We need a portable machine for air-conditioning fitters: it evacuates a system, checks that it holds vacuum, then fills it with a set weight of refrigerant. Today they carry a vacuum pump, a gauge set and a scale up to the roof separately and do it all by hand. I want one box with the pump inside, where you key in the weight and press start. Plan on 2,000 a year, and a build cost of no more than $700.

One person carries it, by the hand or on a shoulder strap, so 25 kg at the very most. It has to go on a van shelf with room for 560 x 280 x 380 mm, counting everything that sticks out. The pump should sweep at least 140 L/min and get below 0.05 mbar. Give it at least 0.4 L of oil, and let people check and change the oil without opening the case. Refrigerant can reach 38 bar. If the power drops out mid-job, nothing may flow. The fitter must also be able to shut off either system hose by hand, and see at a glance that it's shut. Expect dusty roofs at up to 40 °C.

Some things are fixed. Hoses are the usual 1/4 in SAE flare (7/16-20 UNF, 45 degree cone): two to the system and one from the cylinder. Mains is 110 V, 60 Hz through an IEC C14 cord. The cylinder stands on the wireless scale we already buy, which is 242 x 194 x 48 mm and 1.7 kg. It has to stow inside the machine and lift out without tools.

**Design reasoning**

**What sets the size**

Three loads matter: 245 N on the grip at the 25 kg limit, refrigerant at 38 bar, and a pump running for long spells in 40 °C air. I design the refrigerant circuit for 42 bar, so that a relief valve can sit above the working pressure.

The pump comes first because it is the longest thing inside. To reach 0.05 mbar against the atmosphere, one stage would have to hold a pressure ratio of about 20,000. Two stages in series need about 140 each, so I take a two-stage oil-sealed vane pump.

The first stage has a 60 mm bore, 35 mm long, with a 49.92 mm rotor set 5 mm off centre and two vanes. The largest pocket is about 710 mm². Two pockets a turn, 35 mm long at 3,450 rpm, sweep 172 L/min. The inlet port shuts a little before that point, which leaves about 155 L/min. The second stage is 15 mm long.

The pump and a bought 373 W motor share one axis, with the fan on the motor's rear end. From the front of the oil case to the back of the fan is 306 mm, so the set can't lie across a 280 mm machine. A belt drive with the motor alongside needs 126 + 124 = 250 mm, and 27 mm side walls leave 226 at most. Stood on end, the set plus 30 mm of base and a 39 mm top leaves 5 mm of the 380, and the rubber mounts alone take 10. So it lies lengthwise, oil case forward. The oil window and drain then face the user, and the filler comes up through the top. The scale stands on edge behind the fan, under a hinged lid.

**Holding 0.04 mm**

The rotor passes the bore with a nominal 0.04 mm to spare. Plates and stators are grey iron, ground flat and stacked metal to metal. Two 4 mm dowels at each joint, in reamed H7 holes true to 0.02 mm, set the gap without shims, but don't assure it yet: 0.02 mm of journal play and 0.01 mm each from plate and stator holes can use up all 0.04. Those fits must be tightened, or the rotor ground smaller, before release. Rotors are C45 steel with 11.96 mm journals in 12 mm bores. Vanes are phenolic laminate, pushed out by a shared spring. The exhaust reed's ports lie 22 mm below the shaft, under oil at any level the window shows.

**Keeping refrigerant where it belongs**

Six functions need switching: high side, low side, supply, pump, vacuum sensor and purge. Six in-line valves would mean twelve threaded joints before any tees. I use one drilled aluminium block instead, 88 x 100 x 38 mm, with six bought cartridge valves on a common gallery. Each is shut by its spring and needs current to open, which answers the power cut. The block is bracketed over the motor, where there is about 94 mm of height up to the tray that closes the case under the grip.

For the hand shut-off, a needle valve takes several turns and doesn't show its state. A ball valve does it in a quarter turn: knob upright is open, crosswise is shut. A lug on the knob meets the ends of a slot in the panel. Two 10 mm balls sit between PTFE seats in one block, with the hose ports slanting down below the knobs.

The cylinder inlet has a spring-loaded ball as a non-return valve. Liquid can be trapped between it and the supply valve, and in the gallery, so each space has a 42 bar relief valve. The high and low pipes can trap it too once the knobs are shut. The machine purges them first, but after a power cut it can't, so each has its own 42 bar relief valve on the back of the hand-valve block. Pipes are 8 x 0.8 copper: 4.2 MPa x 7.2 / (2 x 0.8) = 19 MPa.

**Case and carrying**

The frame is a 1.5 mm steel base with a bulkhead, divider and back panel of 1.2 mm sheet. For the sides, 1.2 mm steel would weigh about 1.5 kg each. A blow-moulded double-wall HDPE shell weighs about 0.85 kg and takes knocks better. Its two skins join in a cone at every screw, so the screws don't crush it.

The top deck is glass-filled nylon with the grip moulded in and 37 mm of finger room beneath. The mould is fed at the middle of the grip, so that the flow fronts meet clear of it: a break there would drop 21 kg. The grip's lower edges are square and only 3 mm wide and would press into the fingers, so a smooth cover, glued on, closes it from below. Two 8 mm aluminium rods run through the deck from shell to shell. With the load at mid-grip the rear rod takes at most about 58%, or 71 N at each end. Flow fronts could meet in moulded strap pins and weaken them, so the two pins are 6 mm stainless steel, pressed through ribs under the deck. Even all 245 N at the middle of one pin's 32.4 mm span gives about 94 MPa, taking its ends as free; soft stainless yields near 190. Grip and pin ribs have yet to be worked out for jolts.

Air passes between the front grille, which has a foam dust screen, and slots in the divider and back panel. The pump stands on three rubber mounts.

**Making 2,000 a year**

To keep within $700 I avoid paying for press tools, so sheet parts are laser-cut and bent. That asks for one thickness per part, screw holes clear of the bends and clinch or rivet nuts for threads. The front panel, deck, grip cover, fan, shroud, knobs and filler cap are injection moulded, with draft and cored bosses. The front panel is flame-retardant ABS because it holds the mains inlet. The deck carries mains parts too, so its nylon needs a flame-retardant grade.

The oil case and centre housing are die cast. Cut from solid, the oil case alone would start as 5.4 kg of aluminium. Valve blocks are sawn from bar or an extruded section, with straight drillings only. Ports, spindles, glands and seats are turned, and pipes are bent at one radius. Screen, foams, overlay and gasket are cut with steel-rule dies.

I buy the motor, cartridges, coils, valve balls, relief valves, sensors, mounts, power supply, relay, starter, capacitor and mains inlet. None of them is worth designing at this volume.

**Putting it together**

The pump is stacked on its dowels and closed with gasket and oil case, then takes coupling, motor and fan. The solenoid block, pipes and non-return valve go on next, and the whole unit drops on to the base. The front panel arrives complete with hand valves, controller and mains inlet, and slides on to the pipes. Bulkhead, divider and back panel follow, then the deck with its strap pins, grip cover and electrical parts. Scale, lid and shells come last, then oil and a leak test.

**Check against the brief**

- Key in the weight and press start: not shown. The controller is a bare board so far; its circuit, scale link and program are still to be designed.
- Size: met. It is 500 mm long over the knobs, 254 wide and 343 high over the filler cap.
- Mass: about 21.3 kg by estimate, plus some 0.4 kg of oil. To be weighed.
- Pump sweep of 140 L/min: met at about 155. The 4 mm valve passages will throttle it at the hose, and more so as the gas thins, so pull-down has to be timed.
- Below 0.05 mbar: to be tested.
- Oil, 0.4 L: met by estimate, with 0.44 L at mid-window. The case corners are cut back to clear the mains inlet and the non-return valve, so with the window 18 mm lower it would hold only 0.36 L. Over about 44 cm² of free surface those 18 mm add 0.08 L. The reed ports stay covered.
- Oil check and change from outside: met, by window, front drain and top cap.
- 38 bar: missed as long as rigid pipes join the pump to the panel, as told below. Under pressure alone, the pipes' 19 MPa at 42 bar is under half of the 41 MPa allowed for annealed copper. Walls between the blocks' drillings must still be calculated. The whole circuit still needs a proof test.
- Power cut: met, all six valves shut.
- Hand shut-off, visible: met, 90 degrees between stops.
- Hoses, mains inlet and scale: met. The scale lifts out under the lid. The motor's running and starting currents must be checked against the inlet's 10 A fuse.
- Dust and 40 °C: the front grille is screened, but the vents in the base and back panel are open and need screens too. Dust and temperatures are to be tested.
- Cost: not costed. Parts and labour must be priced against the $700. Laser-cut sheet, bought cartridges, one block in place of six valve bodies and the existing scale all serve it.

Weak spots: rigid copper pipes join the rubber-mounted pump to the panel. A crack there would let out refrigerant at up to 38 bar, so vacuum-tight braided hoses rated for 42 bar must replace them and pass a shake test. Their end fittings, bend radius and route still have to be worked out. All four relief valves blow off inside the case, near mains parts, so they need pipes to the outside. The stowed scale stands close behind the fan and blocks some air. There is no gas ballast or exhaust baffle, and the ports have no caps. The fan has a little play on its flat. Ballast, baffle, caps and a closer fan fit have to be added.

The model that follows doesn't have the hoses yet. I'm holding its release until they are in and have passed the shake test, and the rotor's gap is assured.

design.py (build123d, millimetres) builds the pieces and their assembly, and ends with product, the parts list, where each made piece names the folder of its shop programs. Its other words: bodies: what moves as one, the first standing still; joins: how the copies of a body hold; joints: a tree, each at 0 in the pose drawn; after: joints that move first; holds_by: the pair that keeps a setting, or hand, or load; loose: taken away before the rest moves; stops: copies that meet at the end of a range; followers: pushed along until they touch; springs: their two ends; cables: drawn only; order: each copy with the way it comes from, and how far; show: about six seconds of the product at work; comes_out: pulls right out; beside: lies by the product; in_place: wound, tied or threaded where it sits; carries: the load of its use; yearly: how many are made in a year; spec: the ratings, loads, sizes and flows of such a product; tolerances: datums, sizes and fits that matter, by piece. Part 1 of 4:

FILE: design.py
from collections import namedtuple
from math import cos, hypot, radians, sin, sqrt, tan

from build123d import *


UP, DOWN, FORE, AFT, NEAR, FAR = (0, 0, 1), (0, 0, -1), (-1, 0, 0), (1, 0, 0), (0, -1, 0), (0, 1, 0)
ON, UNDER = (Align.CENTER, Align.CENTER, Align.MIN), (Align.CENTER, Align.CENTER, Align.MAX)
CUT = Mode.SUBTRACT
Bore = namedtuple("Bore", "at way d depth pitch thread point", defaults=(0, 0, 140))


def both(*points):
    """The points, and their mirror images in the second coordinate."""
    return [(p[0], side * p[1], *p[2:]) for p in points for side in (-1, 1)]


def corners(x, y):
    return both((-x, y), (x, y))


def facing(at, way, x=None):
    return Plane(at, x_dir=x, z_dir=way).location


# Case
INSIDE, FLANGE_Y = 100, 99  # half widths: between the shells, and over the flanges
BASE_Z, BASE_T, SHEET_T = 28, 1.5, 1.2
FLOOR = BASE_Z + BASE_T
BASE_X0, BASE_X1, BASE_TOP, BASE_RAMP = 5, 432, 51, 40
BASE_NUTS = [(65 + 102 * i, 42) for i in range(4)]
BASE_ARCHES = (37, 153, 284, 400)
FEET = both((51, 80), (404, 38))
RESTS = both((361, 55))  # posts under the scale
FOOT_SEAT = 10
SHELL_X0, SHELL_L, SHELL_Z0, SHELL_H, SHELL_T, SHELL_WALL = -24, 488, 20, 321, 27, 2.5
SHELL_R, SHELL_BEVEL, SHELL_PARTING, SHELL_NECK, SHELL_SEAT = 24, 11, 9, 12, 4.5
POCKET_D, POCKET_DRAFT, TACK_OFFS = 17, 10, [(190, 215), (270, 215)]  # cones at which a shell's two skins weld together
SHELL_MIDDLE = (SHELL_X0 + SHELL_L / 2, SHELL_Z0 + SHELL_H / 2)
SHELL_MOUTH = facing((SHELL_MIDDLE[0], SHELL_Z0, SHELL_PARTING), FAR)
TRAY_LINE = [(124, 287), (165, 259), (258, 259), (284, 286)]
TRAY_T, TRAY_SLOT, TRAY_REACH = 2, 3, 6
TRAY_TONGUE = [(TRAY_LINE[1][0] + 4, TRAY_LINE[1][1]), (TRAY_LINE[2][0] - 4, TRAY_LINE[2][1])]
SHELL_GROOVES = [76 + 14 * i for i in range(9)]
TIE_RODS, TIE_D = [(56, 306), (300, 310)], 8
BULKHEAD_X, DIVIDER_X, BACK_X, DIVIDER_TOP = 328, 388, 456, 250
BULKHEAD_FEET, DIVIDER_FEET, BACK_FEET = both((339, 78)), both((399, 70)), both((422, 60))
DIVIDER_TONGUE, DIVIDER_SLOT = [(DIVIDER_X + SHEET_T / 2, DIVIDER_TOP - z) for z in (28, 8)], 2
SHELL_SLOTS = [("tray", TRAY_TONGUE, TRAY_SLOT), ("divider", DIVIDER_TONGUE, DIVIDER_SLOT)]
BACK_NUTS, BACK_FLANGE = [(443, 172), (443, 203)], (66, 215)
HINGE_PIN, HINGE_Z, KNUCKLE_Y, KNUCKLE_PLAY = 4, 226, 60, 0.25
HINGE_X = BACK_X + SHEET_T + HINGE_PIN / 2
BACK_Y = FLANGE_Y - 2 * SHEET_T
LID_X, LID_BEVEL, LID_OPEN = 309, 12, 182
CLEAR, CLINCH_4 = 4.5, 5.4  # holes for M4 and 4.2 mm screws, and for M4 clinch nuts
LOCK_4, LOCK_5, DISC_T = 0.9, 1.2, 0.4  # as tightened: lock washers on sheet steel, and spring washers that follow the front panel's creep

# Deck
DECK_Z, DECK_H, DECK_WALL, GRIP_Y = 327, 39, 3, 19
DECK_UNDER = DECK_Z - DECK_H
GRIP_X0, GRIP_X1, GRIP_EDGE, GRIP_COVER_T = 140, 250, -27, 3  # the grip's lower edges, and the cover under them
DECK_PLAN = [(1, 120), (115, 120), (134, GRIP_Y), (260, GRIP_Y), (282, 120), (327, 120)]
DECK_EDGE = [(0, -20), (20, -20), (24, -24), (43, -24), (57, -DECK_H), (122, -DECK_H), (GRIP_X0, GRIP_EDGE), (GRIP_X1, GRIP_EDGE), (272, -DECK_H), (330, -DECK_H)]
WELL_X, WELL_W, WELL_H = 89, 52, 16
STRAP_W, STRAP_PIN, STRAP_PIN_Z, STRAP_RIB, STRAP_RIB_H = 30, (6, 40), -6.2, 2.4, 9  # steel pins, just under the deck's top wall
FRONT_STRAP = (33, (20, 46), (3, 62))  # the pin's x, and the ends of its opening and of the ribs that carry it
REAR_STRAP = (298, (288, 335), (286, 325))  # its opening runs out behind, as room for the fingers that lift the scale
MAGNETS, MAGNET_D, MAGNET_H, MAGNET_SUNK = both((315, 35)), 8, 3, 0.5
DECK_POSTS = both((317, 65))
CLIP_POST, STARTER_POSTS, RELAY_POSTS, POST_Z = (84, -55), [(96, 40), (96, 88)], [(45, 40), (45, 88)], 284
CAPACITOR_X, CAPACITOR_Y, CAPACITOR_D, CAPACITOR_L, CLIP_T = 110, -89, 35, 70, 1

# Front panel
PANEL_T, STEP_Z, BROW_X, BROW_Z0, BROW_Z1, SLOPE_L, SLOPE_ANGLE = 2.5, 170, -15, 184, 231, 79, 18
SLOPE_UP = Vector(sin(radians(SLOPE_ANGLE)), 0, cos(radians(SLOPE_ANGLE)))
SLOPE = facing(Vector(BROW_X, 0, BROW_Z1) + SLOPE_UP * SLOPE_L / 2, (-SLOPE_UP.Z, 0, SLOPE_UP.X), NEAR)
PANEL_LINE = [(0, BASE_Z - PANEL_T), (0, STEP_Z), (BROW_X, BROW_Z0), (BROW_X, BROW_Z1), (BROW_X + SLOPE_L * SLOPE_UP.X, BROW_Z1 + SLOPE_L * SLOPE_UP.Z)]
PANEL_NUTS, PANEL_SCREWS = [(0, 244), (11, 278.5)], both((13, 30))
GRILLE_Z, GRILLE_PITCH, GRILLE_Y, GRILLE_GAP = 96, 12, 79, 22
WINDOW_Z, WINDOW = 129, (25, 35)
DISPLAY = (96, 45)
PANE, PANE_T, MODULE, MODULE_T, FOAM_T = (102, 51), 1, (104, 52), 4, 1.5  # the display's window, its body, and the foam that clamps it
KEYS, KEY_HOLE, OVERLAY_T = [(x, y) for x in (-68, 68) for y in (17, 0, -17)], 13, 0.18  # under the overlay
BOARD_SCREWS, BOARD_SIZE, BOARD_T, BOARD_GAP, KEY_H = corners(79, 25), (168, 60), 1.6, 5, 7.3
PLUGS = {"supply": (58, -20, 90), "far coils": (58, -6, 90), "relay": (58, 10, 90), "low": (78, -8, 90),
         "near coils": (-58, -16, 90), "vacuum": (-58, 4, 90), "high": (-78, -8, 90)}  # on the controller: x, y, angle
MAINS_AT, MAINS_CUT, MAINS_PANEL = (0, -67, 56.5), (27.5, 47.5), 2
MAINS_PINS, SWITCH_TAGS = [(7, -11.5), (-7, -11.5), (0, -15.5)], [(x, y) for y in (10.5, 17.5) for x in (4, -4)]  # live, neutral, earth; in, out
INLET_Y, INLET_Z, INLET_SCREW = 74, 53, 14

# Pump: z runs forward along the shaft from the centre housing's face, y is up
JOINT_X, AXIS_Z = 121, 101
PUMP = facing((JOINT_X, 0, AXIS_Z), FORE, NEAR)
FLANGE_X, FLANGE_Y0, FLANGE_Y1, HOUSING_L, HOUSING_WALL, MOUNT_Y = 63, -62.5, 86, 24, 3.5, -61.5
CASE_SCREWS = [(side * 55, y) for side in (-1, 1) for y in (-54, 78)]
CASE_PLAN = [(43, -58), (57.5, -43.5), (57.5, 63), (38, 82.5)]
CASE_L, CASE_WALL, CASE_FLANGE, CASE_BEVEL, GASKET_T, FIN_PITCH, FLUTE_R = 106, 2.4, 6, 13, 0.5, 7.8, 10.5
FACET_X, FACET_LEAN = 36, 0.15  # the case's lower front corners stand 5 or more off the mains inlet and the check valve
SIGHT_Y, DRAIN_Y, SPIGOT_Y, SPIGOT_X = WINDOW_Z - AXIS_Z, -46, 81, 72
SPIGOT_Z = JOINT_X - GASKET_T - SPIGOT_X
SUCTION_X, SUCTION_Y, SUCTION_Z, MOUNT_Z = 32, 48, -13, -8.5
BORE, OFFSET, ROTOR_D, JOURNAL, END_PLAY = 60, 5, 49.92, 12, 0.03
BACK_T, STAGE_1, MIDDLE_T, STAGE_2, END_T, STACK_W = 10, 35, 17, 15, 8, 76
STAGE_1_Z, MIDDLE_Z = BACK_T, BACK_T + STAGE_1
STAGE_2_Z = MIDDLE_Z + MIDDLE_T
END_Z = STAGE_2_Z + STAGE_2
REED_Z = END_Z + END_T
STACK_SCREWS, PORT, PORT_D, REED_PORT = corners(31, 31), 20.5, 9, 22
INLET, BETWEEN, OUTLET = (-PORT, PORT), (-PORT, -PORT), (PORT, -PORT)
REED_PORTS = [(side * REED_PORT, -REED_PORT) for side in (-1, 1)]  # relief between the stages, and exhaust: both lie under the oil
DOWELS, DOWEL_D, DOWEL_IN, DOWEL_ZONE = [(32, 23), (-32, -12)], 4, 10, 0.02  # they set housing, plates and stators to each other; zone: their holes' true position
OIL_WAY, OIL_JET, JET_D, JET_L = 4, (27, -4), 0.5, 3  # to the middle bearing, and into the second stage once its inlet has shut
BACK_W, BACK_TOP, CHANNEL = 84, 58, [(SUCTION_X, SUCTION_Y), INLET]
GROOVES = [("suction channel", CHANNEL, 8, 5), ("oil feed", [(0, -STACK_W / 2), (0, 0)], 2, 0.5)]  # path, width, depth
OVAL_R, OVAL_W, OVAL_DEEP, OVAL_CORD = 7, 2, 1.15, 1.5  # groove round the suction channel, for an O-ring 50 x 1.5
SLOT_W, SLOT_R, VANE_T, VANE_H, VANE_R, SPRING_SEAT, SPRING_HOLE = 5, 6.5, 4.94, 18, 2, 5, 3.3
VANE_TIP = VANE_R + sqrt((BORE / 2 - VANE_R) ** 2 - (OFFSET + VANE_T / 2 - VANE_R) ** 2)
VANE_SPRING = dict(wire=0.35, outer=3, active_coils=36, free_length=42, fitted_length=round(2 * (VANE_TIP - VANE_H + SPRING_SEAT), 2))
SHAFT_D, DRIVE_L, DRIVE_FLATS, DRIVE_TANG, DRIVE_GAP, LINK_L, LINK_FLATS, LINK_TANG = JOURNAL - 0.04, 25.3, 8, 5.3, 0.8, 11.3, 4, 4.3
DRIVE_Z, FORK_L = BACK_T - DRIVE_L, MIDDLE_T - LINK_L + LINK_TANG - 0.2
REED_W, REED_T, REED_SCREW, REED_ROOT, STOP_T = 9, 0.15, 5, 9, 1.5
REED_SCREWS = [(side * REED_SCREW, -REED_PORT) for side in (-1, 1)]
SEAL_D, SEAL_W, REGISTER_D = 22, 7, 36
MOTOR_BOLTS, MOTOR_R, MOTOR_FINS, MOTOR_L, MOTOR_PAD, MOTOR_BOLT_SEAT = corners(46, 26.5), 62, 121, 145, 63, 130
MOTOR_X, MOTOR_OUTLET = JOINT_X + HOUSING_L, (66, 0, 24)
MOUNTS = both((JOINT_X - MOUNT_Z, 40)) + [(275, 0)]
FAN_X, FAN_L, FAN_R, FAN_HUB, FAN_BLADES, FAN_FLAT, FAN_PLAY, FAN_HOLE = 300, 20, 69, 28, 10, 4.5, 0.2, 66
SHROUD_L, SHROUD_R0, SHROUD_R1, SHROUD_WALL, SHROUD_BOLTS = 27, 84.5, 86, 2.5, corners(62.25, 62.25)  # 140 mm fan pattern
BARB_D, SPIGOT_BORE, BARB_L, SPIGOT_FLATS, SPIGOT_HEX, CAP_R, CAP_H = 14, 10, 18, 19, 27, 17.5, 27.5
DRAIN_HEX, DRAIN_BORE = 19, 5
COUPLING, COUPLING_SOCKET = [(8.5, 0), (9, 0.5), (9, 2 * DRIVE_TANG)], (DRIVE_FLATS + 0.1, JOURNAL + 0.2, 2)

# Valves and pipes
KNOB_Y, KNOB_Z, KNOB_D, KNOB_H, KNOB_SKIRT, LUG_R0, LUG_R1, LUG_ANGLE, LUG_H = 32, 203, 31, 21, 6, 12.7, 14.7, 30, 2.5
VALVE_AT, VALVE_L, VALVE_Y, VALVE_TOP = Vector(BROW_X + PANEL_T, 0, KNOB_Z), 31.5, 50, 15
GALLERY, PORT_ANGLE, PORT_OUT = Vector(16.5, 0, -8), 35, 17
PORT_WAY = Vector(-sin(radians(PORT_ANGLE)), 0, -cos(radians(PORT_ANGLE)))
PORT_FACE = GALLERY + PORT_WAY * PORT_OUT
VALVE_BALL, PASSAGE_D, BALL_SLOT, SLOT_FLOOR = 10, 4, 2.6, 2.7
SEAT_BORE, SEAT_FACE, SEAT_BACK, SEAT_FLOOR, SEAT_ANGLE = 11, 3.7, 6.5, 7.7, 120  # heights from the ball's centre; an O-ring 8 x 1.5 on the floor presses the lower seat up
SEAT_CONE = 2 * (VALVE_BALL / 2 / sin(radians(SEAT_ANGLE / 2)) - SEAT_FACE) * tan(radians(SEAT_ANGLE / 2))
STEM_D, STEM_L, STEM_FLATS, KNURL_D, KNURL_L, STEM_RING = 8, 17.5, 5.5, 7.5, 12, -3.5
COLLAR_D, COLLAR_Z, TANG_D, TANG_T, TANG_L, TANG_Z = 10, -9.6, 6, BALL_SLOT - 0.1, 2.8, SLOT_FLOOR + 0.2 - GALLERY.X
GLAND_L, GLAND_NUT, GLAND_FLATS, FLATS_L, RETAINER_HEX = 7, 3, 14, 4, 17
NECK_L, NECK_D, NECK_BORE, CORE_NECK, CORE_BORE, LEAD_IN = 2.2, 10.3, 12.7, 14.3, 16.7, 0.6  # seats of O-rings 10 x 1.5 on M12x1 and 14 x 1.5 on M16x1
PORT_HEX, PORT_BORE, RING_T = 14, 4.5, 1
FLARE_D, FLARE_PITCH = 11.11, 1.27  # 1/4 in SAE flare, 7/16-20 UNF, 45 degree cone
CHECK_SIZE, CHECK_BOTTOM, CHECK_X, CHECK_DEEP, BALL_D = (25, 38, 42), -10, 12, 24, 8
CHECK_AT, CHECK_TOP = Vector(PANEL_T, INLET_Y, INLET_Z), CHECK_BOTTOM + CHECK_SIZE[2]
BALL_Z = CHECK_TOP - CHECK_DEEP - 2.75 / tan(radians(70)) + sqrt((BALL_D / 2) ** 2 - 2.5**2)
CHECK_LIFT, STOP_BAR, STOP_SHEET, STOP_Z = 2, 2, 1, CHECK_TOP - 8
CHECK_SPRING = dict(wire=0.45, outer=7.4, active_coils=5, free_length=14, fitted_length=round(STOP_Z - STOP_BAR - BALL_Z - 2.25, 2))
BLOCK_AT, BLOCK_SIZE, BRACKET_T = Vector(172, 0, 166), (88, 100, 38), 2
ROWS, COLUMNS = (24, 67), (-32, 0, 32)
SOLENOIDS = [(x, y) for x in ROWS for y in COLUMNS]
PORT_Z, MANIFOLD_Z, CAVITY, LIFT, VACUUM_X, DRILLING_D = 16, 27, 15, 1.5, 60, 4.5
NOSE_D, NOSE_L, CORE_SEAT = 8, 4, 13  # the core's nose takes an O-ring 6 x 1
COIL_SIZE, CORE_HEX = (41, 31, 37), 4
COIL_BOARD, COIL_BOARD_AT, COIL_BOARD_SCREWS, COIL_BOARD_GAP = (52, 50), (23, 20), (23, 39), 8
COIL_PLUGS, HARNESS_PLUG, COIL_OHMS, RELAY_OHMS = [(-8, 11.5, 0), (11, 11.5, 0), (-20, -8, 90)], (0, -15, 0), 36, 160
BRACKET_UP, BRACKET_DOWN = both((14, 16), (74, 16)), [(x, y) for x in (-14, 96) for y in (-13, 19)]
PIPE_D, PIPE_WALL, PIPE_R, PIPE_SEAT, PIPE_LEAN = 8, 0.8, 16, 12, 30
UNION_L, INLET_UNION_L, KNEE_45, KNEE_90 = 22, 36, 7, 10
SUPPLY_AT, SUPPLY_SCREW, EARTH_AT = (217, 66), 54.5, (90, -80)
PURGE_AT, PURGE_TAIL, GROMMET_HOLE = (288, 76), 6.6, 14
CABLE_TIES, LOOM_Z = both((54, 30)), 33.6
SCALE_X, SCALE_SIZE = 361, (48, 194, 242)

SHELL_SCREWS = BASE_NUTS + PANEL_NUTS + BACK_NUTS + TIE_RODS
SHEET_FEET, SUPPLY_FEET = BULKHEAD_FEET + DIVIDER_FEET + BACK_FEET, [(SUPPLY_AT[0] + x, SUPPLY_AT[1]) for x in (-SUPPLY_SCREW, SUPPLY_SCREW)]
BLOCK_L, BLOCK_Y, BLOCK_H = BLOCK_SIZE[0], BLOCK_SIZE[1] / 2, BLOCK_SIZE[2]
BLOCK_RELIEF = Bore((BLOCK_L, COLUMNS[2] / 2, MANIFOLD_Z), FORE, 8, BLOCK_L - ROWS[0], 1, 9.6)  # it joins the two rows
CHECK_RELIEF = Bore((CHECK_SIZE[0], 0, CHECK_TOP - 16), FORE, 8, 10, 1, 7.5)
RELIEF_Y, CROSS_X, CROSS_Z = 11, 22, 2  # relief valves of the high and low pipes, and the cross drillings that reach them from behind the valve balls
VALVE_RELIEFS = [Bore((VALVE_L, side * RELIEF_Y, CROSS_Z), FORE, 8, 10, 1, 7.5) for side in (-1, 1)]
VALVE_PLUGS = [Bore((CROSS_X, side * VALVE_Y, CROSS_Z), (0, -side, 0), 8, 11.2, 1, 9.6) for side in (-1, 1)]


def seal_seat(at, way, d, depth=NECK_L):
    """A bore for an O-ring, with a lead-in."""
    return [Bore(at, way, d, depth, point=180), Bore(at, way, d + LEAD_IN, 0, point=60)]


HOUSING_HOLES = [
    *[Bore((*p, 0), DOWN, DOWEL_D, DOWEL_IN + 2) for p in DOWELS],
    *[Bore((*p, 0), DOWN, 6, 13.5, 1, 11.5) for p in STACK_SCREWS],
    *[Bore((*p, 0), DOWN, 5, 12.5, 0.8, 11) for p in CASE_SCREWS],
    *[Bore((*p, -HOUSING_L), UP, 5, 13, 0.8, 11.5) for p in MOTOR_BOLTS],
    Bore((SUCTION_X, SUCTION_Y, 0), DOWN, 8, -SUCTION_Z),
    Bore((SUCTION_X, FLANGE_Y1, SUCTION_Z), NEAR, 12, 12.5, 1.5, 10),
    Bore((SUCTION_X, FLANGE_Y1, SUCTION_Z), NEAR, 8, FLANGE_Y1 - SUCTION_Y + 4),
    *[Bore((y, FLANGE_Y0, MOUNT_Z), FAR, 16, MOUNT_Y - FLANGE_Y0, point=180) for _, y in MOUNTS[:2]],
    *[Bore((y, MOUNT_Y, MOUNT_Z), FAR, 5, 15, 0.8, 13.5) for _, y in MOUNTS[:2]],
]
CASE_HOLES = [
    *[Bore((*p, 0), UP, 5.5, CASE_FLANGE + 0.5) for p in CASE_SCREWS],
    Bore((0, SIGHT_Y, CASE_L + 1), DOWN, 24, 13, 1.5, 10),
    Bore((0, DRAIN_Y, CASE_L + 1), DOWN, 10, 13, 1, 10),
    Bore((0, SPIGOT_Y + 2, SPIGOT_Z), NEAR, 34, 2, point=180),
    Bore((0, SPIGOT_Y, SPIGOT_Z), NEAR, 16, 13, 1.5, 10),
]
BLOCK_HOLES = [
    *[Bore((*p, BLOCK_H), DOWN, 16, CAVITY, 1, 7.2, 180) for p in SOLENOIDS],
    *[bore for z, d, depth in ((BLOCK_H, CORE_BORE, NECK_L), (BLOCK_H - CAVITY, NOSE_D, NOSE_L)) for p in SOLENOIDS for bore in seal_seat((*p, z), DOWN, d, depth)],
    *[Bore((*p, BLOCK_H - CAVITY), DOWN, PASSAGE_D, BLOCK_H - CAVITY - PORT_Z) for p in SOLENOIDS],
    *[Bore((0, y, PORT_Z), AFT, 12, 11, 1.5, 8.6) for y in COLUMNS],  # high side, low side, supply
    *[Bore((0, y, PORT_Z), AFT, DRILLING_D, ROWS[0] + 1) for y in COLUMNS],
    Bore((BLOCK_L, COLUMNS[0], PORT_Z), FORE, 12, 11, 1.5, 8.6),  # pump
    *[Bore((BLOCK_L, y, PORT_Z), FORE, DRILLING_D, BLOCK_L - ROWS[1] + 1) for y in COLUMNS[::2]],  # pump, purge
    Bore((BLOCK_L, COLUMNS[2], PORT_Z), FORE, 10, 11.2, 1, 9.6),  # purge
    Bore((BLOCK_L, 0, PORT_Z), FORE, 8, 11.2, 1, 9.6),  # to the vacuum sensor
    Bore((BLOCK_L, 0, PORT_Z), FORE, DRILLING_D, BLOCK_L - VACUUM_X + 2),
    Bore((VACUUM_X, -BLOCK_Y, PORT_Z), FAR, 10, 11.2, 1, 9.6),
    Bore((VACUUM_X, -BLOCK_Y, PORT_Z), FAR, PASSAGE_D, BLOCK_Y),
    *[Bore((x, BLOCK_Y, MANIFOLD_Z), NEAR, 8, BLOCK_Y - COLUMNS[0] - 3, 1, 9.6) for x in ROWS],  # common gallery
    BLOCK_RELIEF,
    *[Bore((x, side * BLOCK_Y, PORT_Z), (0, -side, 0), 3, 8.5, 0.5, 7.5) for x in COIL_BOARD_SCREWS for side in (-1, 1)],
    *[Bore((*p, 0), UP, 4, 10.5, 0.7, 9.2) for p in BRACKET_UP],
]

VALVE_HOLES = [bore for side in (-1, 1) for bore in (
    *seal_seat((0, side * KNOB_Y, 0), AFT, NECK_BORE),  # gland
    Bore((0, side * KNOB_Y, 0), AFT, 12, 0.2 - COLLAR_Z, 1, GLAND_L + 1.2, 180),
    Bore((0, side * KNOB_Y, 0), AFT, TANG_D + 0.5, GALLERY.X - 3),
    *seal_seat((GALLERY.X, side * KNOB_Y, VALVE_TOP), DOWN, NECK_BORE),  # retainer, ball and seats
    Bore((GALLERY.X, side * KNOB_Y, VALVE_TOP), DOWN, SEAT_BORE + 1, VALVE_TOP + SEAT_FLOOR, 1, VALVE_TOP - SEAT_BACK - 0.2, 180),
    Bore((GALLERY.X, side * KNOB_Y, -SEAT_FLOOR), DOWN, PASSAGE_D, 7.5),
    Bore((VALVE_L, side * KNOB_Y, 0), FORE, 12, 11, 1.5, 8.6, 180),  # pipe
    Bore((GALLERY.X, side * VALVE_Y, GALLERY.Z), (0, -side, 0), 10, 10.2, 1, 8.5, 180),  # sensor
    Bore((GALLERY.X, side * (VALVE_Y - 10.2), GALLERY.Z - 3), (0, -side, 0), 2.5, VALVE_Y - KNOB_Y - 10),
    Bore((PORT_FACE.X, side * KNOB_Y, PORT_FACE.Z), tuple(-PORT_WAY), 10, 12, 1, 9.2),  # hose port
    Bore((CROSS_X, side * VALVE_Y, CROSS_Z), (0, -side, 0), 3, VALVE_Y - RELIEF_Y),  # from the pipe to its relief valve
)] + VALVE_RELIEFS + VALVE_PLUGS
CHECK_HOLES = [
    Bore((0, 0, 0), AFT, 10, CHECK_X + 1, 1, 9.2),
    *[Bore((0, y, 0), AFT, 4, 10.5, 0.7, 9) for y in (-INLET_SCREW, INLET_SCREW)],
    Bore((CHECK_X, 0, CHECK_TOP), DOWN, 12, CHECK_DEEP, 1.5, 10),
    Bore((CHECK_X, 0, CHECK_TOP), DOWN, 5, CHECK_TOP - 2),
    CHECK_RELIEF,
]
CAP_HOLES = [Bore((0, 0, 0), UP, 20, 15, 1.5, 12.5, 180)]
TIE_HOLES = [Bore((0, 0, z), way, 5, 15, 0.8, 12, 118) for z, way in ((0, UP), (2 * INSIDE, DOWN))]


def stack_holes(t):
    return [*[Bore((*p, t), DOWN, 6.6, t + 0.5) for p in STACK_SCREWS], *[Bore((*p, t), DOWN, DOWEL_D, t + 2.5) for p in DOWELS]]

BACK_HOLES = [*stack_holes(BACK_T), Bore((*INLET, BACK_T), DOWN, PORT_D, BACK_T + 0.5)]
STATOR_1_HOLES = [*stack_holes(STAGE_1), Bore((*INLET, 0), UP, PORT_D, 13), Bore((*BETWEEN, STAGE_1), DOWN, PORT_D, 13)]
MIDDLE_HOLES = [*stack_holes(MIDDLE_T), Bore((*BETWEEN, MIDDLE_T), DOWN, PORT_D, MIDDLE_T + 0.5),
                Bore((0, -STACK_W / 2, LINK_L - LINK_TANG / 2), FAR, OIL_WAY, STACK_W / 2 - 5)]
STATOR_2_HOLES = [*stack_holes(STAGE_2), Bore((*BETWEEN, 0), UP, PORT_D, 6), Bore((*OUTLET, STAGE_2), DOWN, PORT_D, 6),
                  Bore((*REED_PORTS[0], STAGE_2), DOWN, 5, STAGE_2 - 4)]
END_HOLES = [*stack_holes(END_T), *[Bore((*p, END_T), DOWN, 5, END_T + 0.5) for p in REED_PORTS], *[Bore((*p, END_T), DOWN, 3, 6.2, 0.5, 5.3) for p in REED_SCREWS],
             Bore((*OIL_JET, END_T), DOWN, 2.5, END_T - JET_L), Bore((*OIL_JET, 0), UP, JET_D, JET_L)]
STATOR_1_CENTRE, STATOR_2_CENTRE = (OFFSET, 0), (0, OFFSET)

# Turned outlines: (radius, z)
BARB = [(BARB_D / 2, 0), (BARB_D / 2, 7), (7.6, 7), (7.6, 8), (BARB_D / 2, 8), (BARB_D / 2, 12), (7.6, 12), (7.6, 13), (6.5, BARB_L)]
LOWER_SPIGOT = [(7, -9), (8, -8), (8, -2.5), (6.9, -2.5), (6.9, 0), (16.5, 0), (16.5, 3), (11, 3), (11, 7), *[(r, 7 + z) for r, z in BARB]]
UPPER_SPIGOT = [*[(r, -12 - z) for r, z in BARB[::-1]], (9, -12), (10, -11), (10, -2.5), (8.9, -2.5), (8.9, 0), (16, 0), (16, 4), (8.9, 4), (8.9, 6.5), (10, 6.5), (10, 14), (9, 15)]
DRAIN_NECK = [(4.3, -8), (5, -7.3), (5, -1.5), (4.3, -1.5), (4.3, 0), (12, 0), (12, 6), (9.4, 6), (9.4, 15), (8.9, 15.5)]
HOSE_PORT = [(4.3, -9), (5, -8.3), (5, -1.5), (4.3, -1.5), (4.3, 0), (9, 0), (9, 9), (4.6, 9), (4.6, 11), (FLARE_D / 2, 11), (FLARE_D / 2, 17.8), (2.6, 20.75)]
SEALED_STUD = [(5.3, -GLAND_L), (6, 0.7 - GLAND_L), (6, -NECK_L), (NECK_D / 2, -NECK_L), (NECK_D / 2, 0)]
GLAND = [*SEALED_STUD, (7.7, 0), (8, 0.3), (8, PANEL_T + GLAND_NUT)]
RETAINER = [(5.3, SEAT_BACK - VALVE_TOP), *SEALED_STUD, (10, 0), (10, 4)]
SEAT = [(3.6, 0.3 - SEAT_FLOOR), (3.6, -SEAT_BACK), (SEAT_BORE / 2 - 0.05, -SEAT_BACK), (SEAT_BORE / 2 - 0.05, -SEAT_FACE)]
SPINDLE = [(TANG_D / 2, TANG_Z), (TANG_D / 2, COLLAR_Z), (COLLAR_D / 2, COLLAR_Z), (COLLAR_D / 2, -GLAND_L - 0.1), (3.98, -GLAND_L - 0.1),
           (3.98, STEM_RING - 1.05), (2.8, STEM_RING - 1.05), (2.8, STEM_RING + 1.05), (3.98, STEM_RING + 1.05),
           (3.98, STEM_L - KNURL_L), (KNURL_D / 2, STEM_L - KNURL_L), (KNURL_D / 2, STEM_L - 0.5), (3.3, STEM_L)]
DRAIN_THREAD = Bore((0, 0, DRAIN_NECK[-1][1]), DOWN, 10, 11, 1, 9, 118)
RETAINER_RECESS = Bore((0, 0, RETAINER[0][1]), UP, 7.5, 1.2, point=180)


def turned(outline, bore=0, mode=Mode.ADD):
    """Adds a body of revolution about z."""
    with BuildPart() as body:
        with BuildSketch(Plane.XZ):
            Polygon((bore / 2, outline[0][1]), *outline, (bore / 2, outline[-1][1]), align=None)
        revolve(axis=Axis.Z)
    add(body.part, mode=mode)


def hexagon(flats, z0, z1, mode=Mode.ADD):
    with BuildPart() as body:
        with BuildSketch(Plane.XY.offset(z0)):
            RegularPolygon(flats / 2, 6, major_radius=False)
        extrude(amount=z1 - z0)
    add(body.part, mode=mode)


def drill(bores):
    """Cuts drilled and tapped holes; a tapped hole's d is its thread's, and a hole without depth is a countersink."""
    for b in bores:
        r = (b.d - b.pitch) / 2
        mouth = [(b.d / 2, 0), (b.d / 2, b.thread), (r, b.thread)] if b.pitch else [(r, 0)] if b.depth else []
        point = [(0.01, b.depth + r / tan(radians(b.point / 2)))] if b.point < 180 else []
        with Locations(facing(b.at, b.way)):
            turned([*mouth, (r, b.depth), *point], mode=CUT)


def track(path, width):
    a, b = map(Vector, path)
    with BuildSketch() as slot:
        SlotCenterPoint((a + b) / 2, b, width)
    return slot.sketch


def groove(path, width, deep):
    """Cuts an end mill's track, from z = 0 up."""
    extrude(track(path, width), deep, UP, mode=CUT)


def strip(points, t, r):
    """The section of a sheet of thickness t whose middle follows the points, bent at the inside radius r."""
    with BuildSketch() as section:
        with BuildLine():
            FilletPolyline(*points, radius=r + t / 2)
        trace(line_width=t)
    return section.sketch


def knuckle(x, z, r, start):
    """Three quarters of a curl, open over the quarter that begins at the angle start."""
    with BuildSketch() as section:
        with Locations(Location((x, z), start)):
            Circle(r + SHEET_T)
            Circle(r, mode=CUT)
            Rectangle(10, 10, align=Align.MIN, mode=CUT)
    return section.sketch


# Sheet metal

def make_base():
    y, z = FLANGE_Y - BASE_T / 2, BASE_Z + BASE_T / 2
    with BuildPart() as base:
        with BuildSketch(Plane.YZ):
            add(strip([(-y, BASE_TOP), (-y, z), (y, z), (y, BASE_TOP)], BASE_T, BASE_T))
        extrude(amount=BASE_X1)
        with BuildSketch(Plane.XZ):
            heel = FLOOR + BASE_T
            Polygon((BASE_X0, 0), (BASE_X1, 0), (BASE_X1, heel), (BASE_X1 - BASE_RAMP, BASE_TOP), (BASE_X0 + BASE_RAMP, BASE_TOP), (BASE_X0, heel), align=None)
            with Locations(*BASE_NUTS):
                Circle(3.5, mode=CUT)
        extrude(amount=INSIDE, both=True, mode=Mode.INTERSECT)
        for side in (-1, 1):
            with BuildSketch(Plane.XZ.offset(side * (FLANGE_Y - 6))):
                with Locations(*[(x, BASE_Z) for x in BASE_ARCHES]):
                    SlotOverall(26, 10, rotation=90)
            extrude(amount=side * 7, mode=CUT)
        with BuildSketch(Plane.XY.offset(BASE_Z)):
            for spots, d in ((FEET + RESTS, 6.4), (PANEL_SCREWS + SUPPLY_FEET, CLINCH_4), (MOUNTS, 5.5), ([EARTH_AT], 4), (SHEET_FEET, CLEAR), ([PURGE_AT], GROMMET_HOLE)):
                with Locations(*spots):
                    Circle(d / 2)
            with Locations((72, 0), (205, 0)):
                with GridLocations(12, 1, 7, 1):
                    SlotOverall(80, 6, rotation=90)
        extrude(amount=BASE_T, mode=CUT)
    return base.part


def make_bulkhead():
    x, z0, z1 = BULKHEAD_X + SHEET_T / 2, FLOOR + SHEET_T / 2, DECK_UNDER - SHEET_T / 2
    with BuildPart() as bulkhead:
        with BuildSketch(Plane.XZ):
            add(strip([(x + 18, z0), (x, z0), (x, z1), (x - 19, z1)], SHEET_T, SHEET_T))
        extrude(amount=FLANGE_Y - 4, both=True)
        with BuildSketch(Plane.YZ.offset(BULKHEAD_X - 1)):
            with Locations((0, AXIS_Z)):
                Circle(FAN_HOLE)  # inside the guard's outer ring
                with Locations(*SHROUD_BOLTS):
                    Circle(CLEAR / 2)
        extrude(amount=SHEET_T + 1, mode=CUT)
        for z, spots, d in ((z0, BULKHEAD_FEET, CLINCH_4), (z1, DECK_POSTS, CLEAR)):
            with Locations(*[(*p, z) for p in spots]):
                Cylinder(d / 2, 2 * SHEET_T, mode=CUT)
        with BuildSketch(Plane.YZ.offset(x)):  # room for the fingers that lift the scale
            with Locations((0, DECK_UNDER)):
                RectangleRounded(STRAP_W, 40, 8)
        extrude(amount=20, both=True, mode=CUT)
    return bulkhead.part


def make_divider():  # it stands on two legs, and its tongues lie in slots of the shells
    x, z0, z1 = DIVIDER_X + SHEET_T / 2, FLOOR + SHEET_T / 2, DIVIDER_TOP - SHEET_T / 2
    (_, low), (_, high) = DIVIDER_TONGUE
    with BuildPart() as divider:
        with BuildSketch(Plane.XZ):
            add(strip([(x + 18, z0), (x, z0), (x, z1), (x + 12, z1)], SHEET_T, SHEET_T))
        extrude(amount=FLANGE_Y - 4, both=True)
        with Locations((x, 0, low)):
            Box(SHEET_T, 2 * (INSIDE + TRAY_REACH), high - low, align=ON)
        with BuildSketch(Plane.YZ.offset(DIVIDER_X)):
            with Locations((0, FLOOR)):
                RectangleRounded(96, 80, 10)
            with Locations((0, 148)):
                with GridLocations(30, 72, 5, 2):
                    SlotOverall(62, 20, rotation=90)
        extrude(amount=20, mode=CUT)
        with Locations(*[(*p, z0) for p in DIVIDER_FEET]):
            Cylinder(CLINCH_4 / 2, 2 * SHEET_T, mode=CUT)
    return divider.part


def make_back_panel():
    x, y, z0 = BACK_X + SHEET_T / 2, FLANGE_Y - SHEET_T / 2, FLOOR + SHEET_T / 2
    with BuildPart() as panel:
        with BuildSketch(Plane.XZ):
            add(strip([(413, z0), (x - 22, z0), (x, z0 + 22), (x, HINGE_Z - 4)], SHEET_T, SHEET_T))
        extrude(amount=BACK_Y - 1, both=True)
        with BuildSketch(Plane.XZ):
            with Locations((x, HINGE_Z - 2)):
                Rectangle(SHEET_T, 4)
            add(knuckle(HINGE_X, HINGE_Z, HINGE_PIN / 2, 180))
        extrude(amount=KNUCKLE_Y, both=True)
        with BuildSketch(Plane.XY.offset(BACK_FLANGE[0])):
            add(strip([(x - 25, -y), (x, -y), (x, y), (x - 25, y)], SHEET_T, SHEET_T))
        extrude(amount=BACK_FLANGE[1] - BACK_FLANGE[0])
        with BuildSketch(Plane.YZ.offset(BACK_X)):
            with Locations((0, 92)):
                with GridLocations(86, 10, 2, 6):
                    SlotOverall(78, 5)
        extrude(amount=SHEET_T, mode=CUT)
        with BuildSketch(Plane.XZ):
            with Locations(*BACK_NUTS):
                Circle(3.5)
        extrude(amount=INSIDE, both=True, mode=CUT)
        with Locations(*[(*p, z0) for p in BACK_FEET]):
            Cylinder(CLINCH_4 / 2, 2 * SHEET_T, mode=CUT)
    return panel.part


def make_lid():
    x, z = BACK_X + SHEET_T / 2 - KNUCKLE_PLAY, DECK_Z + SHEET_T / 2
    with BuildPart() as lid:
        with BuildSketch(Plane.XZ):
            add(strip([(x, HINGE_Z), (x, z - LID_BEVEL), (x - LID_BEVEL, z), (LID_X, z)], SHEET_T, SHEET_T))
            add(knuckle(HINGE_X, HINGE_Z, HINGE_PIN / 2 + KNUCKLE_PLAY, 90))
        extrude(amount=FLANGE_Y - 0.5, both=True)
        with Locations((HINGE_X, 0, HINGE_Z)):
            Box(10, 2 * KNUCKLE_Y + 1, 8, mode=CUT)
        with BuildSketch(Plane.XY.offset(DECK_Z)):
            with Locations((LID_X, 0)):
                RectangleRounded(84, 44, 8)  # finger notch
        extrude(amount=SHEET_T, mode=CUT)
        fillet(lid.edges().filter_by(Axis.Z).group_by(Axis.X)[0], 5)
    return lid.part


def make_tray():  # plastic sheet that closes the case under the handle; its tongues lie in slots of the shells
    with BuildPart() as tray:
        with BuildSketch(Plane.XZ):
            add(strip([(x - TRAY_LINE[0][0], z - TRAY_LINE[1][1] + TRAY_T / 2) for x, z in TRAY_LINE], TRAY_T, TRAY_T))
        extrude(amount=INSIDE + 0.4, both=True)
        (x0, _), (x1, _) = TRAY_TONGUE
        with Locations(((x0 + x1) / 2 - TRAY_LINE[0][0], 0)):
            Box(x1 - x0 + 1.6, 2 * (INSIDE + TRAY_REACH), TRAY_T, align=ON)
    return tray.part


def make_bracket():
    with BuildPart() as bracket:
        with BuildSketch():
            with Locations(((BRACKET_DOWN[0][0] + BRACKET_DOWN[2][0]) / 2, 0)):
                RectangleRounded(BRACKET_DOWN[2][0] - BRACKET_DOWN[0][0] + 16, 52, 4)
            for spots, d in ((BRACKET_UP, 4.5), (BRACKET_DOWN, 5.5)):
                with Locations(*spots):
                    Circle(d / 2, mode=CUT)
            with Locations((BLOCK_L / 2, 0)):
                RectangleRounded(48, 40, 4, mode=CUT)
        extrude(amount=-BRACKET_T)
    return bracket.part


def make_reed():
    with BuildPart() as reed:
        with BuildSketch():
            SlotCenterToCenter(2 * REED_PORT, REED_W, rotation=90)
            with Locations(*both((0, REED_SCREW))):
                Circle(1.6, mode=CUT)
        extrude(amount=REED_T)
    return reed.part


def make_reed_stop():
    z, tip = STOP_T / 2, REED_PORT + 4
    with BuildPart() as stop:
        with BuildSketch(Plane.YZ):
            add(strip([(-tip, z + 1.5), (-REED_ROOT, z), (REED_ROOT, z), (tip, z + 1.5)], STOP_T, STOP_T))
        extrude(amount=REED_W / 2, both=True)
        with Locations(*both((0, REED_SCREW, z))):
            Cylinder(1.7, STOP_T, mode=CUT)
    return stop.part


def make_ball_stop():  # it seats the spring and keeps the ball off the outlet
    with BuildPart() as stop:
        with BuildSketch():
            Rectangle(10, STOP_BAR, align=(Align.CENTER, Align.MAX))
            Rectangle(6, STOP_Z - BALL_Z - BALL_D / 2 - CHECK_LIFT, align=(Align.CENTER, Align.MAX))
        extrude(amount=STOP_SHEET / 2, both=True)
    return stop.part


# Die-cut sheet

def make_screen():
    with BuildPart() as screen:
        with BuildSketch():
            with Locations((0, GRILLE_Z + 2.5 * GRILLE_PITCH - WINDOW_Z)):
                RectangleRounded(2 * GRILLE_Y + 14, 6 * GRILLE_PITCH, 3)
            RectangleRounded(WINDOW[0] + 8, WINDOW[1] + 1, 4, mode=CUT)
        extrude(amount=-1)
    return screen.part


def make_overlay():
    with BuildPart() as overlay:
        with BuildSketch():
            RectangleRounded(2 * FLANGE_Y - 1, SLOPE_L - 1, 1)
            RectangleRounded(*DISPLAY, 1, mode=CUT)
        extrude(amount=OVERLAY_T)
    return overlay.part


def make_gasket():
    with BuildPart() as gasket:
        with BuildSketch():
            add(pump_flange())
            add(case_plan(CASE_WALL), mode=CUT)
            with Locations(*CASE_SCREWS):
                Circle(2.75, mode=CUT)
        extrude(amount=GASKET_T)
    return gasket.part


def make_pane():  # the overlay's adhesive seals its edge
    with BuildPart() as pane:
        with BuildSketch():
            RectangleRounded(*PANE, 2)
        extrude(amount=-PANE_T)
    return pane.part


def make_display_foam():
    with BuildPart() as foam:
        with BuildSketch():
            RectangleRounded(MODULE[0] + 2, MODULE[1] + 2, 2)
            RectangleRounded(DISPLAY[0] + 1, DISPLAY[1] + 1, 1, mode=CUT)
        extrude(amount=FOAM_T)
    return foam.part


def make_filter():
    with BuildPart() as pad:
        Cylinder(9.5, 8, align=UNDER)
    return pad.part

# Mouldings

def shell_body(inset):
    """The shell's outside, or with inset its room; z runs outward from the face toward the machine."""
    with BuildPart() as body:
        for amount in (inset - SHELL_PARTING, SHELL_T - SHELL_PARTING - inset):
            with BuildSketch(Plane.XY.offset(SHELL_PARTING)):
                with Locations(SHELL_MIDDLE):
                    RectangleRounded(SHELL_L - 2 * inset, SHELL_H - 2 * inset, SHELL_R - inset)
            extrude(amount=amount, taper=1.5)
        fillet(body.faces().sort_by(Axis.Z)[0].edges(), 4 - inset)
        chamfer(body.faces().sort_by(Axis.Z)[-1].edges(), SHELL_BEVEL - 0.6 * inset)
        for z in SHELL_GROOVES:
            with BuildSketch(Plane.XY.offset(SHELL_T - inset)):
                with Locations((SHELL_MIDDLE[0], z)):
                    SlotOverall(SHELL_L - 100 + 0.8 * inset, 7 + 0.8 * inset)
            extrude(amount=-1.5, taper=45, mode=CUT)
        with BuildSketch(Plane.XY.offset(inset)):  # groove for the tray's edge
            with BuildLine():
                offset(FilletPolyline(*TRAY_LINE, radius=14), 4 + 0.4 * inset)
            make_face()
        extrude(amount=1.1, taper=45, mode=CUT)
        with Locations(*[Pos(*p, SHELL_SEAT) for p in SHELL_SCREWS], *[facing((*p, SHELL_T - SHELL_SEAT), DOWN) for p in TACK_OFFS]):
            mouth = SHELL_T - SHELL_SEAT - 2 - 0.5 * inset
            r0, r1 = (POCKET_D / 2 + inset + z * tan(radians(POCKET_DRAFT)) for z in (-inset, mouth))
            turned([(r0, -inset), (r1, mouth), (r1 + 4, mouth + 4)], mode=CUT)
    return body.part


def shell_holes():
    return [Bore((*p, SHELL_SEAT), DOWN, 5.5, SHELL_SEAT + 0.5, point=180) for p in SHELL_SCREWS]


def shell_neck():
    return SHELL_MOUTH * Cylinder(SHELL_NECK / 2, 80, align=UNDER).moved(Pos(0, 0, 4))


def make_right_shell():
    with BuildPart() as shell:
        add(shell_body(0))
        add(shell_body(SHELL_WALL), mode=CUT)
        with Locations(SHELL_MOUTH):
            r = SHELL_NECK / 2 - SHELL_WALL
            turned([(r, -1), (r, 0.8), (r + 2, SHELL_WALL + 0.3)], mode=CUT)  # blow hole
        drill(shell_holes())
        for _, path, width in SHELL_SLOTS:
            groove(path, width, TRAY_REACH)
    return shell.part


def make_left_shell():
    return mirror(make_right_shell(), Plane.XY)


def panel_section(depth):
    """What lies within depth behind the panel's outer face."""
    with BuildSketch() as section:
        with BuildLine():
            offset(Polyline(*PANEL_LINE), depth, kind=Kind.INTERSECTION, side=Side.RIGHT)
        make_face()
    return section.sketch


def panel_holes():
    """Drilled after moulding: rivet nuts, screws to the base, and countersunk screws for the board."""
    return [*[Bore((x, side * FLANGE_Y, z), (0, -side, 0), 7, 4, point=118) for x, z in PANEL_NUTS for side in (-1, 1)],
            *[Bore((*p, BASE_Z - PANEL_T), UP, CLEAR, 3, point=118) for p in PANEL_SCREWS],
            *[Bore(tuple((SLOPE * Pos(p)).position), tuple(-Plane(SLOPE).z_dir), 3.4, 3, point=118) for p in BOARD_SCREWS]]


def pane_rebate():
    with BuildPart() as rebate:
        with BuildSketch(Plane(SLOPE)):
            RectangleRounded(PANE[0] + 1.2, PANE[1] + 1.2, 2)
        extrude(amount=-PANE_T, taper=SLOPE_ANGLE + 2)
    return rebate.part

def panel_moulding():
    face = Plane((0, 0, 0), x_dir=NEAR, z_dir=FORE)
    with BuildPart() as tabs:
        with BuildSketch(face.offset(-BROW_X)):
            with Locations(*[(side * (FLANGE_Y - 1.4), BROW_Z1 + 35) for side in (-1, 1)]):
                Rectangle(2.8, 66)
        extrude(amount=-45, taper=0.6)
        with Locations(SLOPE * Pos(0, 0, -1)):
            Box(2 * INSIDE, 2 * SLOPE_L, 17, align=UNDER, mode=Mode.INTERSECT)
    with BuildPart() as panel:
        with BuildSketch(Plane.XZ):
            add(panel_section(PANEL_T))
        extrude(amount=FLANGE_Y, both=True)
        add(tabs.part)
        with BuildSketch(face):  # flange under the base, and edge ribs
            with Locations((0, BASE_Z - PANEL_T / 2 + 0.05)):
                Rectangle(2 * FLANGE_Y - 12, PANEL_T)
        extrude(amount=-19, taper=0.6)
        with BuildSketch(face):
            with Locations(*[(side * (FLANGE_Y - 1), 60) for side in (-1, 1)]):
                Rectangle(2, 50)
        extrude(amount=-7, taper=1)
        with BuildSketch(face):  # grille bars
            with Locations(*[(0, GRILLE_Z + GRILLE_PITCH * i) for i in range(-1, 7)]):
                Rectangle(2 * FLANGE_Y, 2.4)
            with Locations((0, WINDOW_Z - 11)):
                RectangleRounded(2 * GRILLE_GAP, 77, 3)
                RectangleRounded(2 * GRILLE_GAP - 4, 73, 1, mode=CUT)
            with Locations((0, GRILLE_Z - GRILLE_PITCH - 1.2)):
                Rectangle(2 * GRILLE_GAP - 4, 10, align=(Align.CENTER, Align.CENTER), mode=CUT)
                Rectangle(2 * GRILLE_GAP + 2, 10, align=(Align.CENTER, Align.MAX), mode=CUT)
            with Locations((0, STEP_Z)):
                Rectangle(2 * INSIDE, 1, mode=CUT)
        extrude(amount=2.5)
        with BuildSketch(face):
            with Locations((0, WINDOW_Z)):
                RectangleRounded(WINDOW[0] + 7, WINDOW[1] + 7, 5)
        extrude(amount=3, taper=10)
        with BuildSketch(face.offset(-BROW_X + 1)):  # openings, all along the pull
            for i in range(5):
                with Locations((0, GRILLE_Z + GRILLE_PITCH * (i + 0.5))):
                    with GridLocations(GRILLE_Y + GRILLE_GAP + 1, 1, 2, 1):
                        Rectangle(GRILLE_Y - GRILLE_GAP - 1, 8)
            with Locations((0, GRILLE_Z + 0.5 * GRILLE_PITCH)):  # below the window
                Rectangle(2 * GRILLE_GAP - 4, 8)
            with Locations((0, WINDOW_Z)):
                RectangleRounded(*WINDOW, 2.5)
            with Locations((0, AXIS_Z + DRAIN_Y)):
                Circle(11.5)
            with Locations((-MAINS_AT[1], MAINS_AT[2])):
                RectangleRounded(*MAINS_CUT, 2)
            with Locations((-INLET_Y, INLET_Z)):
                Circle(8.5)
                with GridLocations(2 * INLET_SCREW, 1, 2, 1):
                    Circle(2.25)
            with Locations(*[(y, (STEP_Z + BROW_Z0) / 2 + 0.5) for y in (-KNOB_Y, KNOB_Y)]):
                Rectangle(18, BROW_Z0 - STEP_Z + 1)
            with Locations(*[(y, KNOB_Z) for y in (-KNOB_Y, KNOB_Y)]):
                Circle(GLAND[-1][0] + 0.15)
                add(sector(LUG_R0 - 0.4, LUG_R1 + 0.4, -LUG_ANGLE / 2, 90 + LUG_ANGLE))  # the knob's stops
            with Locations((0, SLOPE.position.Z - 0.4)):
                Rectangle(DISPLAY[0] + 1, DISPLAY[1] * SLOPE_UP.Z + 2)
                with Locations(*[(x, y * SLOPE_UP.Z) for x, y in KEYS]):
                    Circle(KEY_HOLE / 2)
        extrude(amount=-35, mode=CUT)
        add(pane_rebate(), mode=CUT)
        with Locations((MAINS_PANEL, *MAINS_AT[1:])):  # the thickness that the inlet's snaps take
            Box(PANEL_T - MAINS_PANEL, MAINS_CUT[0] + 6, 14, align=(Align.MIN, Align.CENTER, Align.CENTER), mode=CUT)
    return panel.part


def make_front_panel():
    with BuildPart() as panel:
        add(panel_moulding())
        drill(panel_holes())
        with Locations(*[SLOPE * Pos(p) for p in BOARD_SCREWS]):
            Cone(1.5, 3.4, 1.9, align=UNDER, mode=CUT)
    return panel.part


def sector(r0, r1, start, angle):
    with BuildSketch() as part:
        with BuildLine():
            inner, outer = CenterArc((0, 0), r0, start, angle), CenterArc((0, 0), r1, start, angle)
            Line(inner @ 0, outer @ 0)
            Line(inner @ 1, outer @ 1)
        make_face()
    return part.sketch


def deck_body(inset):
    """The deck's outside, or with inset its room, before the lower edge is cut; its top is at z = 0."""
    with BuildPart() as body:
        with BuildSketch(Plane.XY.offset(-DECK_H)) as plan:
            Polygon(*[(x, -y) for x, y in DECK_PLAN], *DECK_PLAN[::-1], align=None)
            if inset:
                offset(amount=-inset, kind=Kind.INTERSECTION)
            fillet([v for v in plan.vertices() if abs(v.Y) < 2 * GRIP_Y], 16 + inset)
        extrude(amount=DECK_H - inset, taper=1)
        fillet(body.faces().sort_by(Axis.Z)[-1].edges(), 6 - inset)
        with BuildSketch(Plane.YZ):
            y = INSIDE - 2 - 0.7 * inset
            Polygon((-y, -DECK_H), (y, -DECK_H), (y - 0.7, 1), (0.7 - y, 1), align=None)
        extrude(amount=400, mode=Mode.INTERSECT)
    return body.part


def deck_underside():
    with BuildPart() as room:
        with BuildSketch(Plane.XZ):
            Polygon((-40, -80), (370, -80), (370, -DECK_H), *DECK_EDGE[::-1], (-40, DECK_EDGE[0][1]), align=None)
        extrude(amount=140, both=True)
    return room.part


def filler_well(wall):
    with BuildPart() as well:
        with BuildSketch():
            with Locations((WELL_X, 0)):
                RectangleRounded(WELL_W + 2 * wall, WELL_W + 2 * wall, 7 + wall)
        extrude(amount=-WELL_H - wall, taper=14)
    return well.part


def finger_notch():
    with BuildPart() as notch:
        with BuildSketch(Plane.YZ.offset(DECK_PLAN[-1][0] - DECK_WALL - 1.5)):
            Trapezoid(STRAP_W, DECK_H, 88, align=(Align.CENTER, Align.MIN), rotation=180)
        extrude(amount=10)
    return notch.part


def deck_holes():
    """Drilled after moulding: seats of the tie rods, and holes through side wall and ribs for the strap pins."""
    return [*[Bore((x, side * INSIDE, z - DECK_Z), (0, -side, 0), TIE_D + 0.1, 6, point=118) for x, z in TIE_RODS for side in (-1, 1)],
            *[Bore((x, -INSIDE, STRAP_PIN_Z), FAR, STRAP_PIN[0], INSIDE + STRAP_PIN[1] / 2 - 1, point=118) for x, *_ in (FRONT_STRAP, REAR_STRAP)]]


def deck_moulding():
    with BuildPart() as pads:  # they seat on the shells
        with BuildSketch(Plane.XZ) as sides:
            for x0, x1 in ((7, 113), (285, 321)):
                Polygon((x0, -DECK_H), (x1, -DECK_H), (x1 - 0.6, -5), (x0 + 0.6, -5), align=None)
            fillet(sides.vertices().group_by(Axis.Y)[-1], 4)
        extrude(amount=INSIDE, both=True)
        with BuildSketch(Plane.YZ):
            Polygon((0.2 - INSIDE, -DECK_H), (INSIDE - 0.2, -DECK_H), (INSIDE - 0.7, 1), (0.7 - INSIDE, 1), align=None)
        extrude(amount=400, mode=Mode.INTERSECT)
    with BuildPart() as deck:
        add(deck_body(0))
        add(pads.part)
        add(deck_body(DECK_WALL), mode=CUT)
        add(deck_underside(), mode=CUT)
        add(filler_well(DECK_WALL))
        add(filler_well(0), mode=CUT)
        with Locations((WELL_X, 0, -WELL_H)):
            Cylinder(10.25, DECK_WALL, align=UNDER, mode=CUT)
        with BuildSketch(Plane.XY.offset(-2)):  # ribs in the grip
            with Locations((197, 0)):
                with GridLocations(26, 1, 4, 1):
                    Rectangle(2.2, 2 * GRIP_Y - 3)
        extrude(amount=-22, taper=0.6)
        with BuildSketch(Plane.XY.offset(-2)):  # walls that keep fingers from wiring and fan
            with Locations((DECK_PLAN[2][0] - 1, 0)):
                Rectangle(2.4, 2 * GRIP_Y + 11)
            with Locations((TRAY_LINE[-1][0] + 2, 0)):
                Rectangle(2.4, 2 * INSIDE - 7)
        extrude(amount=2 - DECK_H, taper=0.55)
        with BuildSketch():  # thumb panel
            with Locations((192, 0)):
                RectangleRounded(104, 20, 4)
        extrude(amount=-0.8, mode=CUT)
        add(finger_notch(), mode=CUT)
        for _, (x0, x1), (rib0, rib1) in (FRONT_STRAP, REAR_STRAP):
            with BuildSketch():
                with Locations(((x0 + x1) / 2, 0)):
                    RectangleRounded(x1 - x0, STRAP_W, 4)
            extrude(amount=-DECK_WALL, mode=CUT)
            with BuildSketch(Plane.XY.offset(-2)):
                with Locations(*both(((rib0 + rib1) / 2, STRAP_W / 2 + STRAP_RIB))):
                    Rectangle(rib1 - rib0, STRAP_RIB)
            extrude(amount=-STRAP_RIB_H, taper=0.6)
        for spots, z in ((DECK_POSTS, -DECK_H), ([CLIP_POST, *STARTER_POSTS, *RELAY_POSTS], POST_Z - DECK_Z)):
            with Locations(*[(*p, z) for p in spots]):
                Cone(4.2, 4.6, -z - 2, align=ON)
                Cone(1.8, 1.44, -z - DECK_WALL, align=ON, mode=CUT)
        with Locations(*MAGNETS):
            r, deep = MAGNET_D / 2 + 0.12, MAGNET_H + MAGNET_SUNK
            Cone(r + 1.7, r + 1.9, deep + 2.2, align=UNDER)
            Cone(r, r + 0.05, deep, align=UNDER, mode=CUT)
    return deck.part


def make_deck():
    with BuildPart() as deck:
        add(deck_moulding())
        drill(deck_holes())
    return deck.part


def make_grip_cover():
    """The edges of the grip's walls rest on it at z = 0, and its rim lies between them."""
    length, width = GRIP_X1 - GRIP_X0 - 1, 2 * (GRIP_Y - DECK_WALL) - 1
    with BuildPart() as cover:
        with BuildSketch():
            RectangleRounded(length, 2 * GRIP_Y, 4)
        extrude(amount=-GRIP_COVER_T, taper=1)
        fillet(cover.faces().sort_by(Axis.Z)[0].edges(), 2.5)
        with BuildSketch():
            RectangleRounded(length - 10, width, 3)
        extrude(amount=2.5, taper=1)
        with BuildSketch(Plane.XY.offset(2.5)):
            RectangleRounded(length - 14, width - 4, 1)
        extrude(amount=-2.5, taper=1, mode=CUT)
    return cover.part
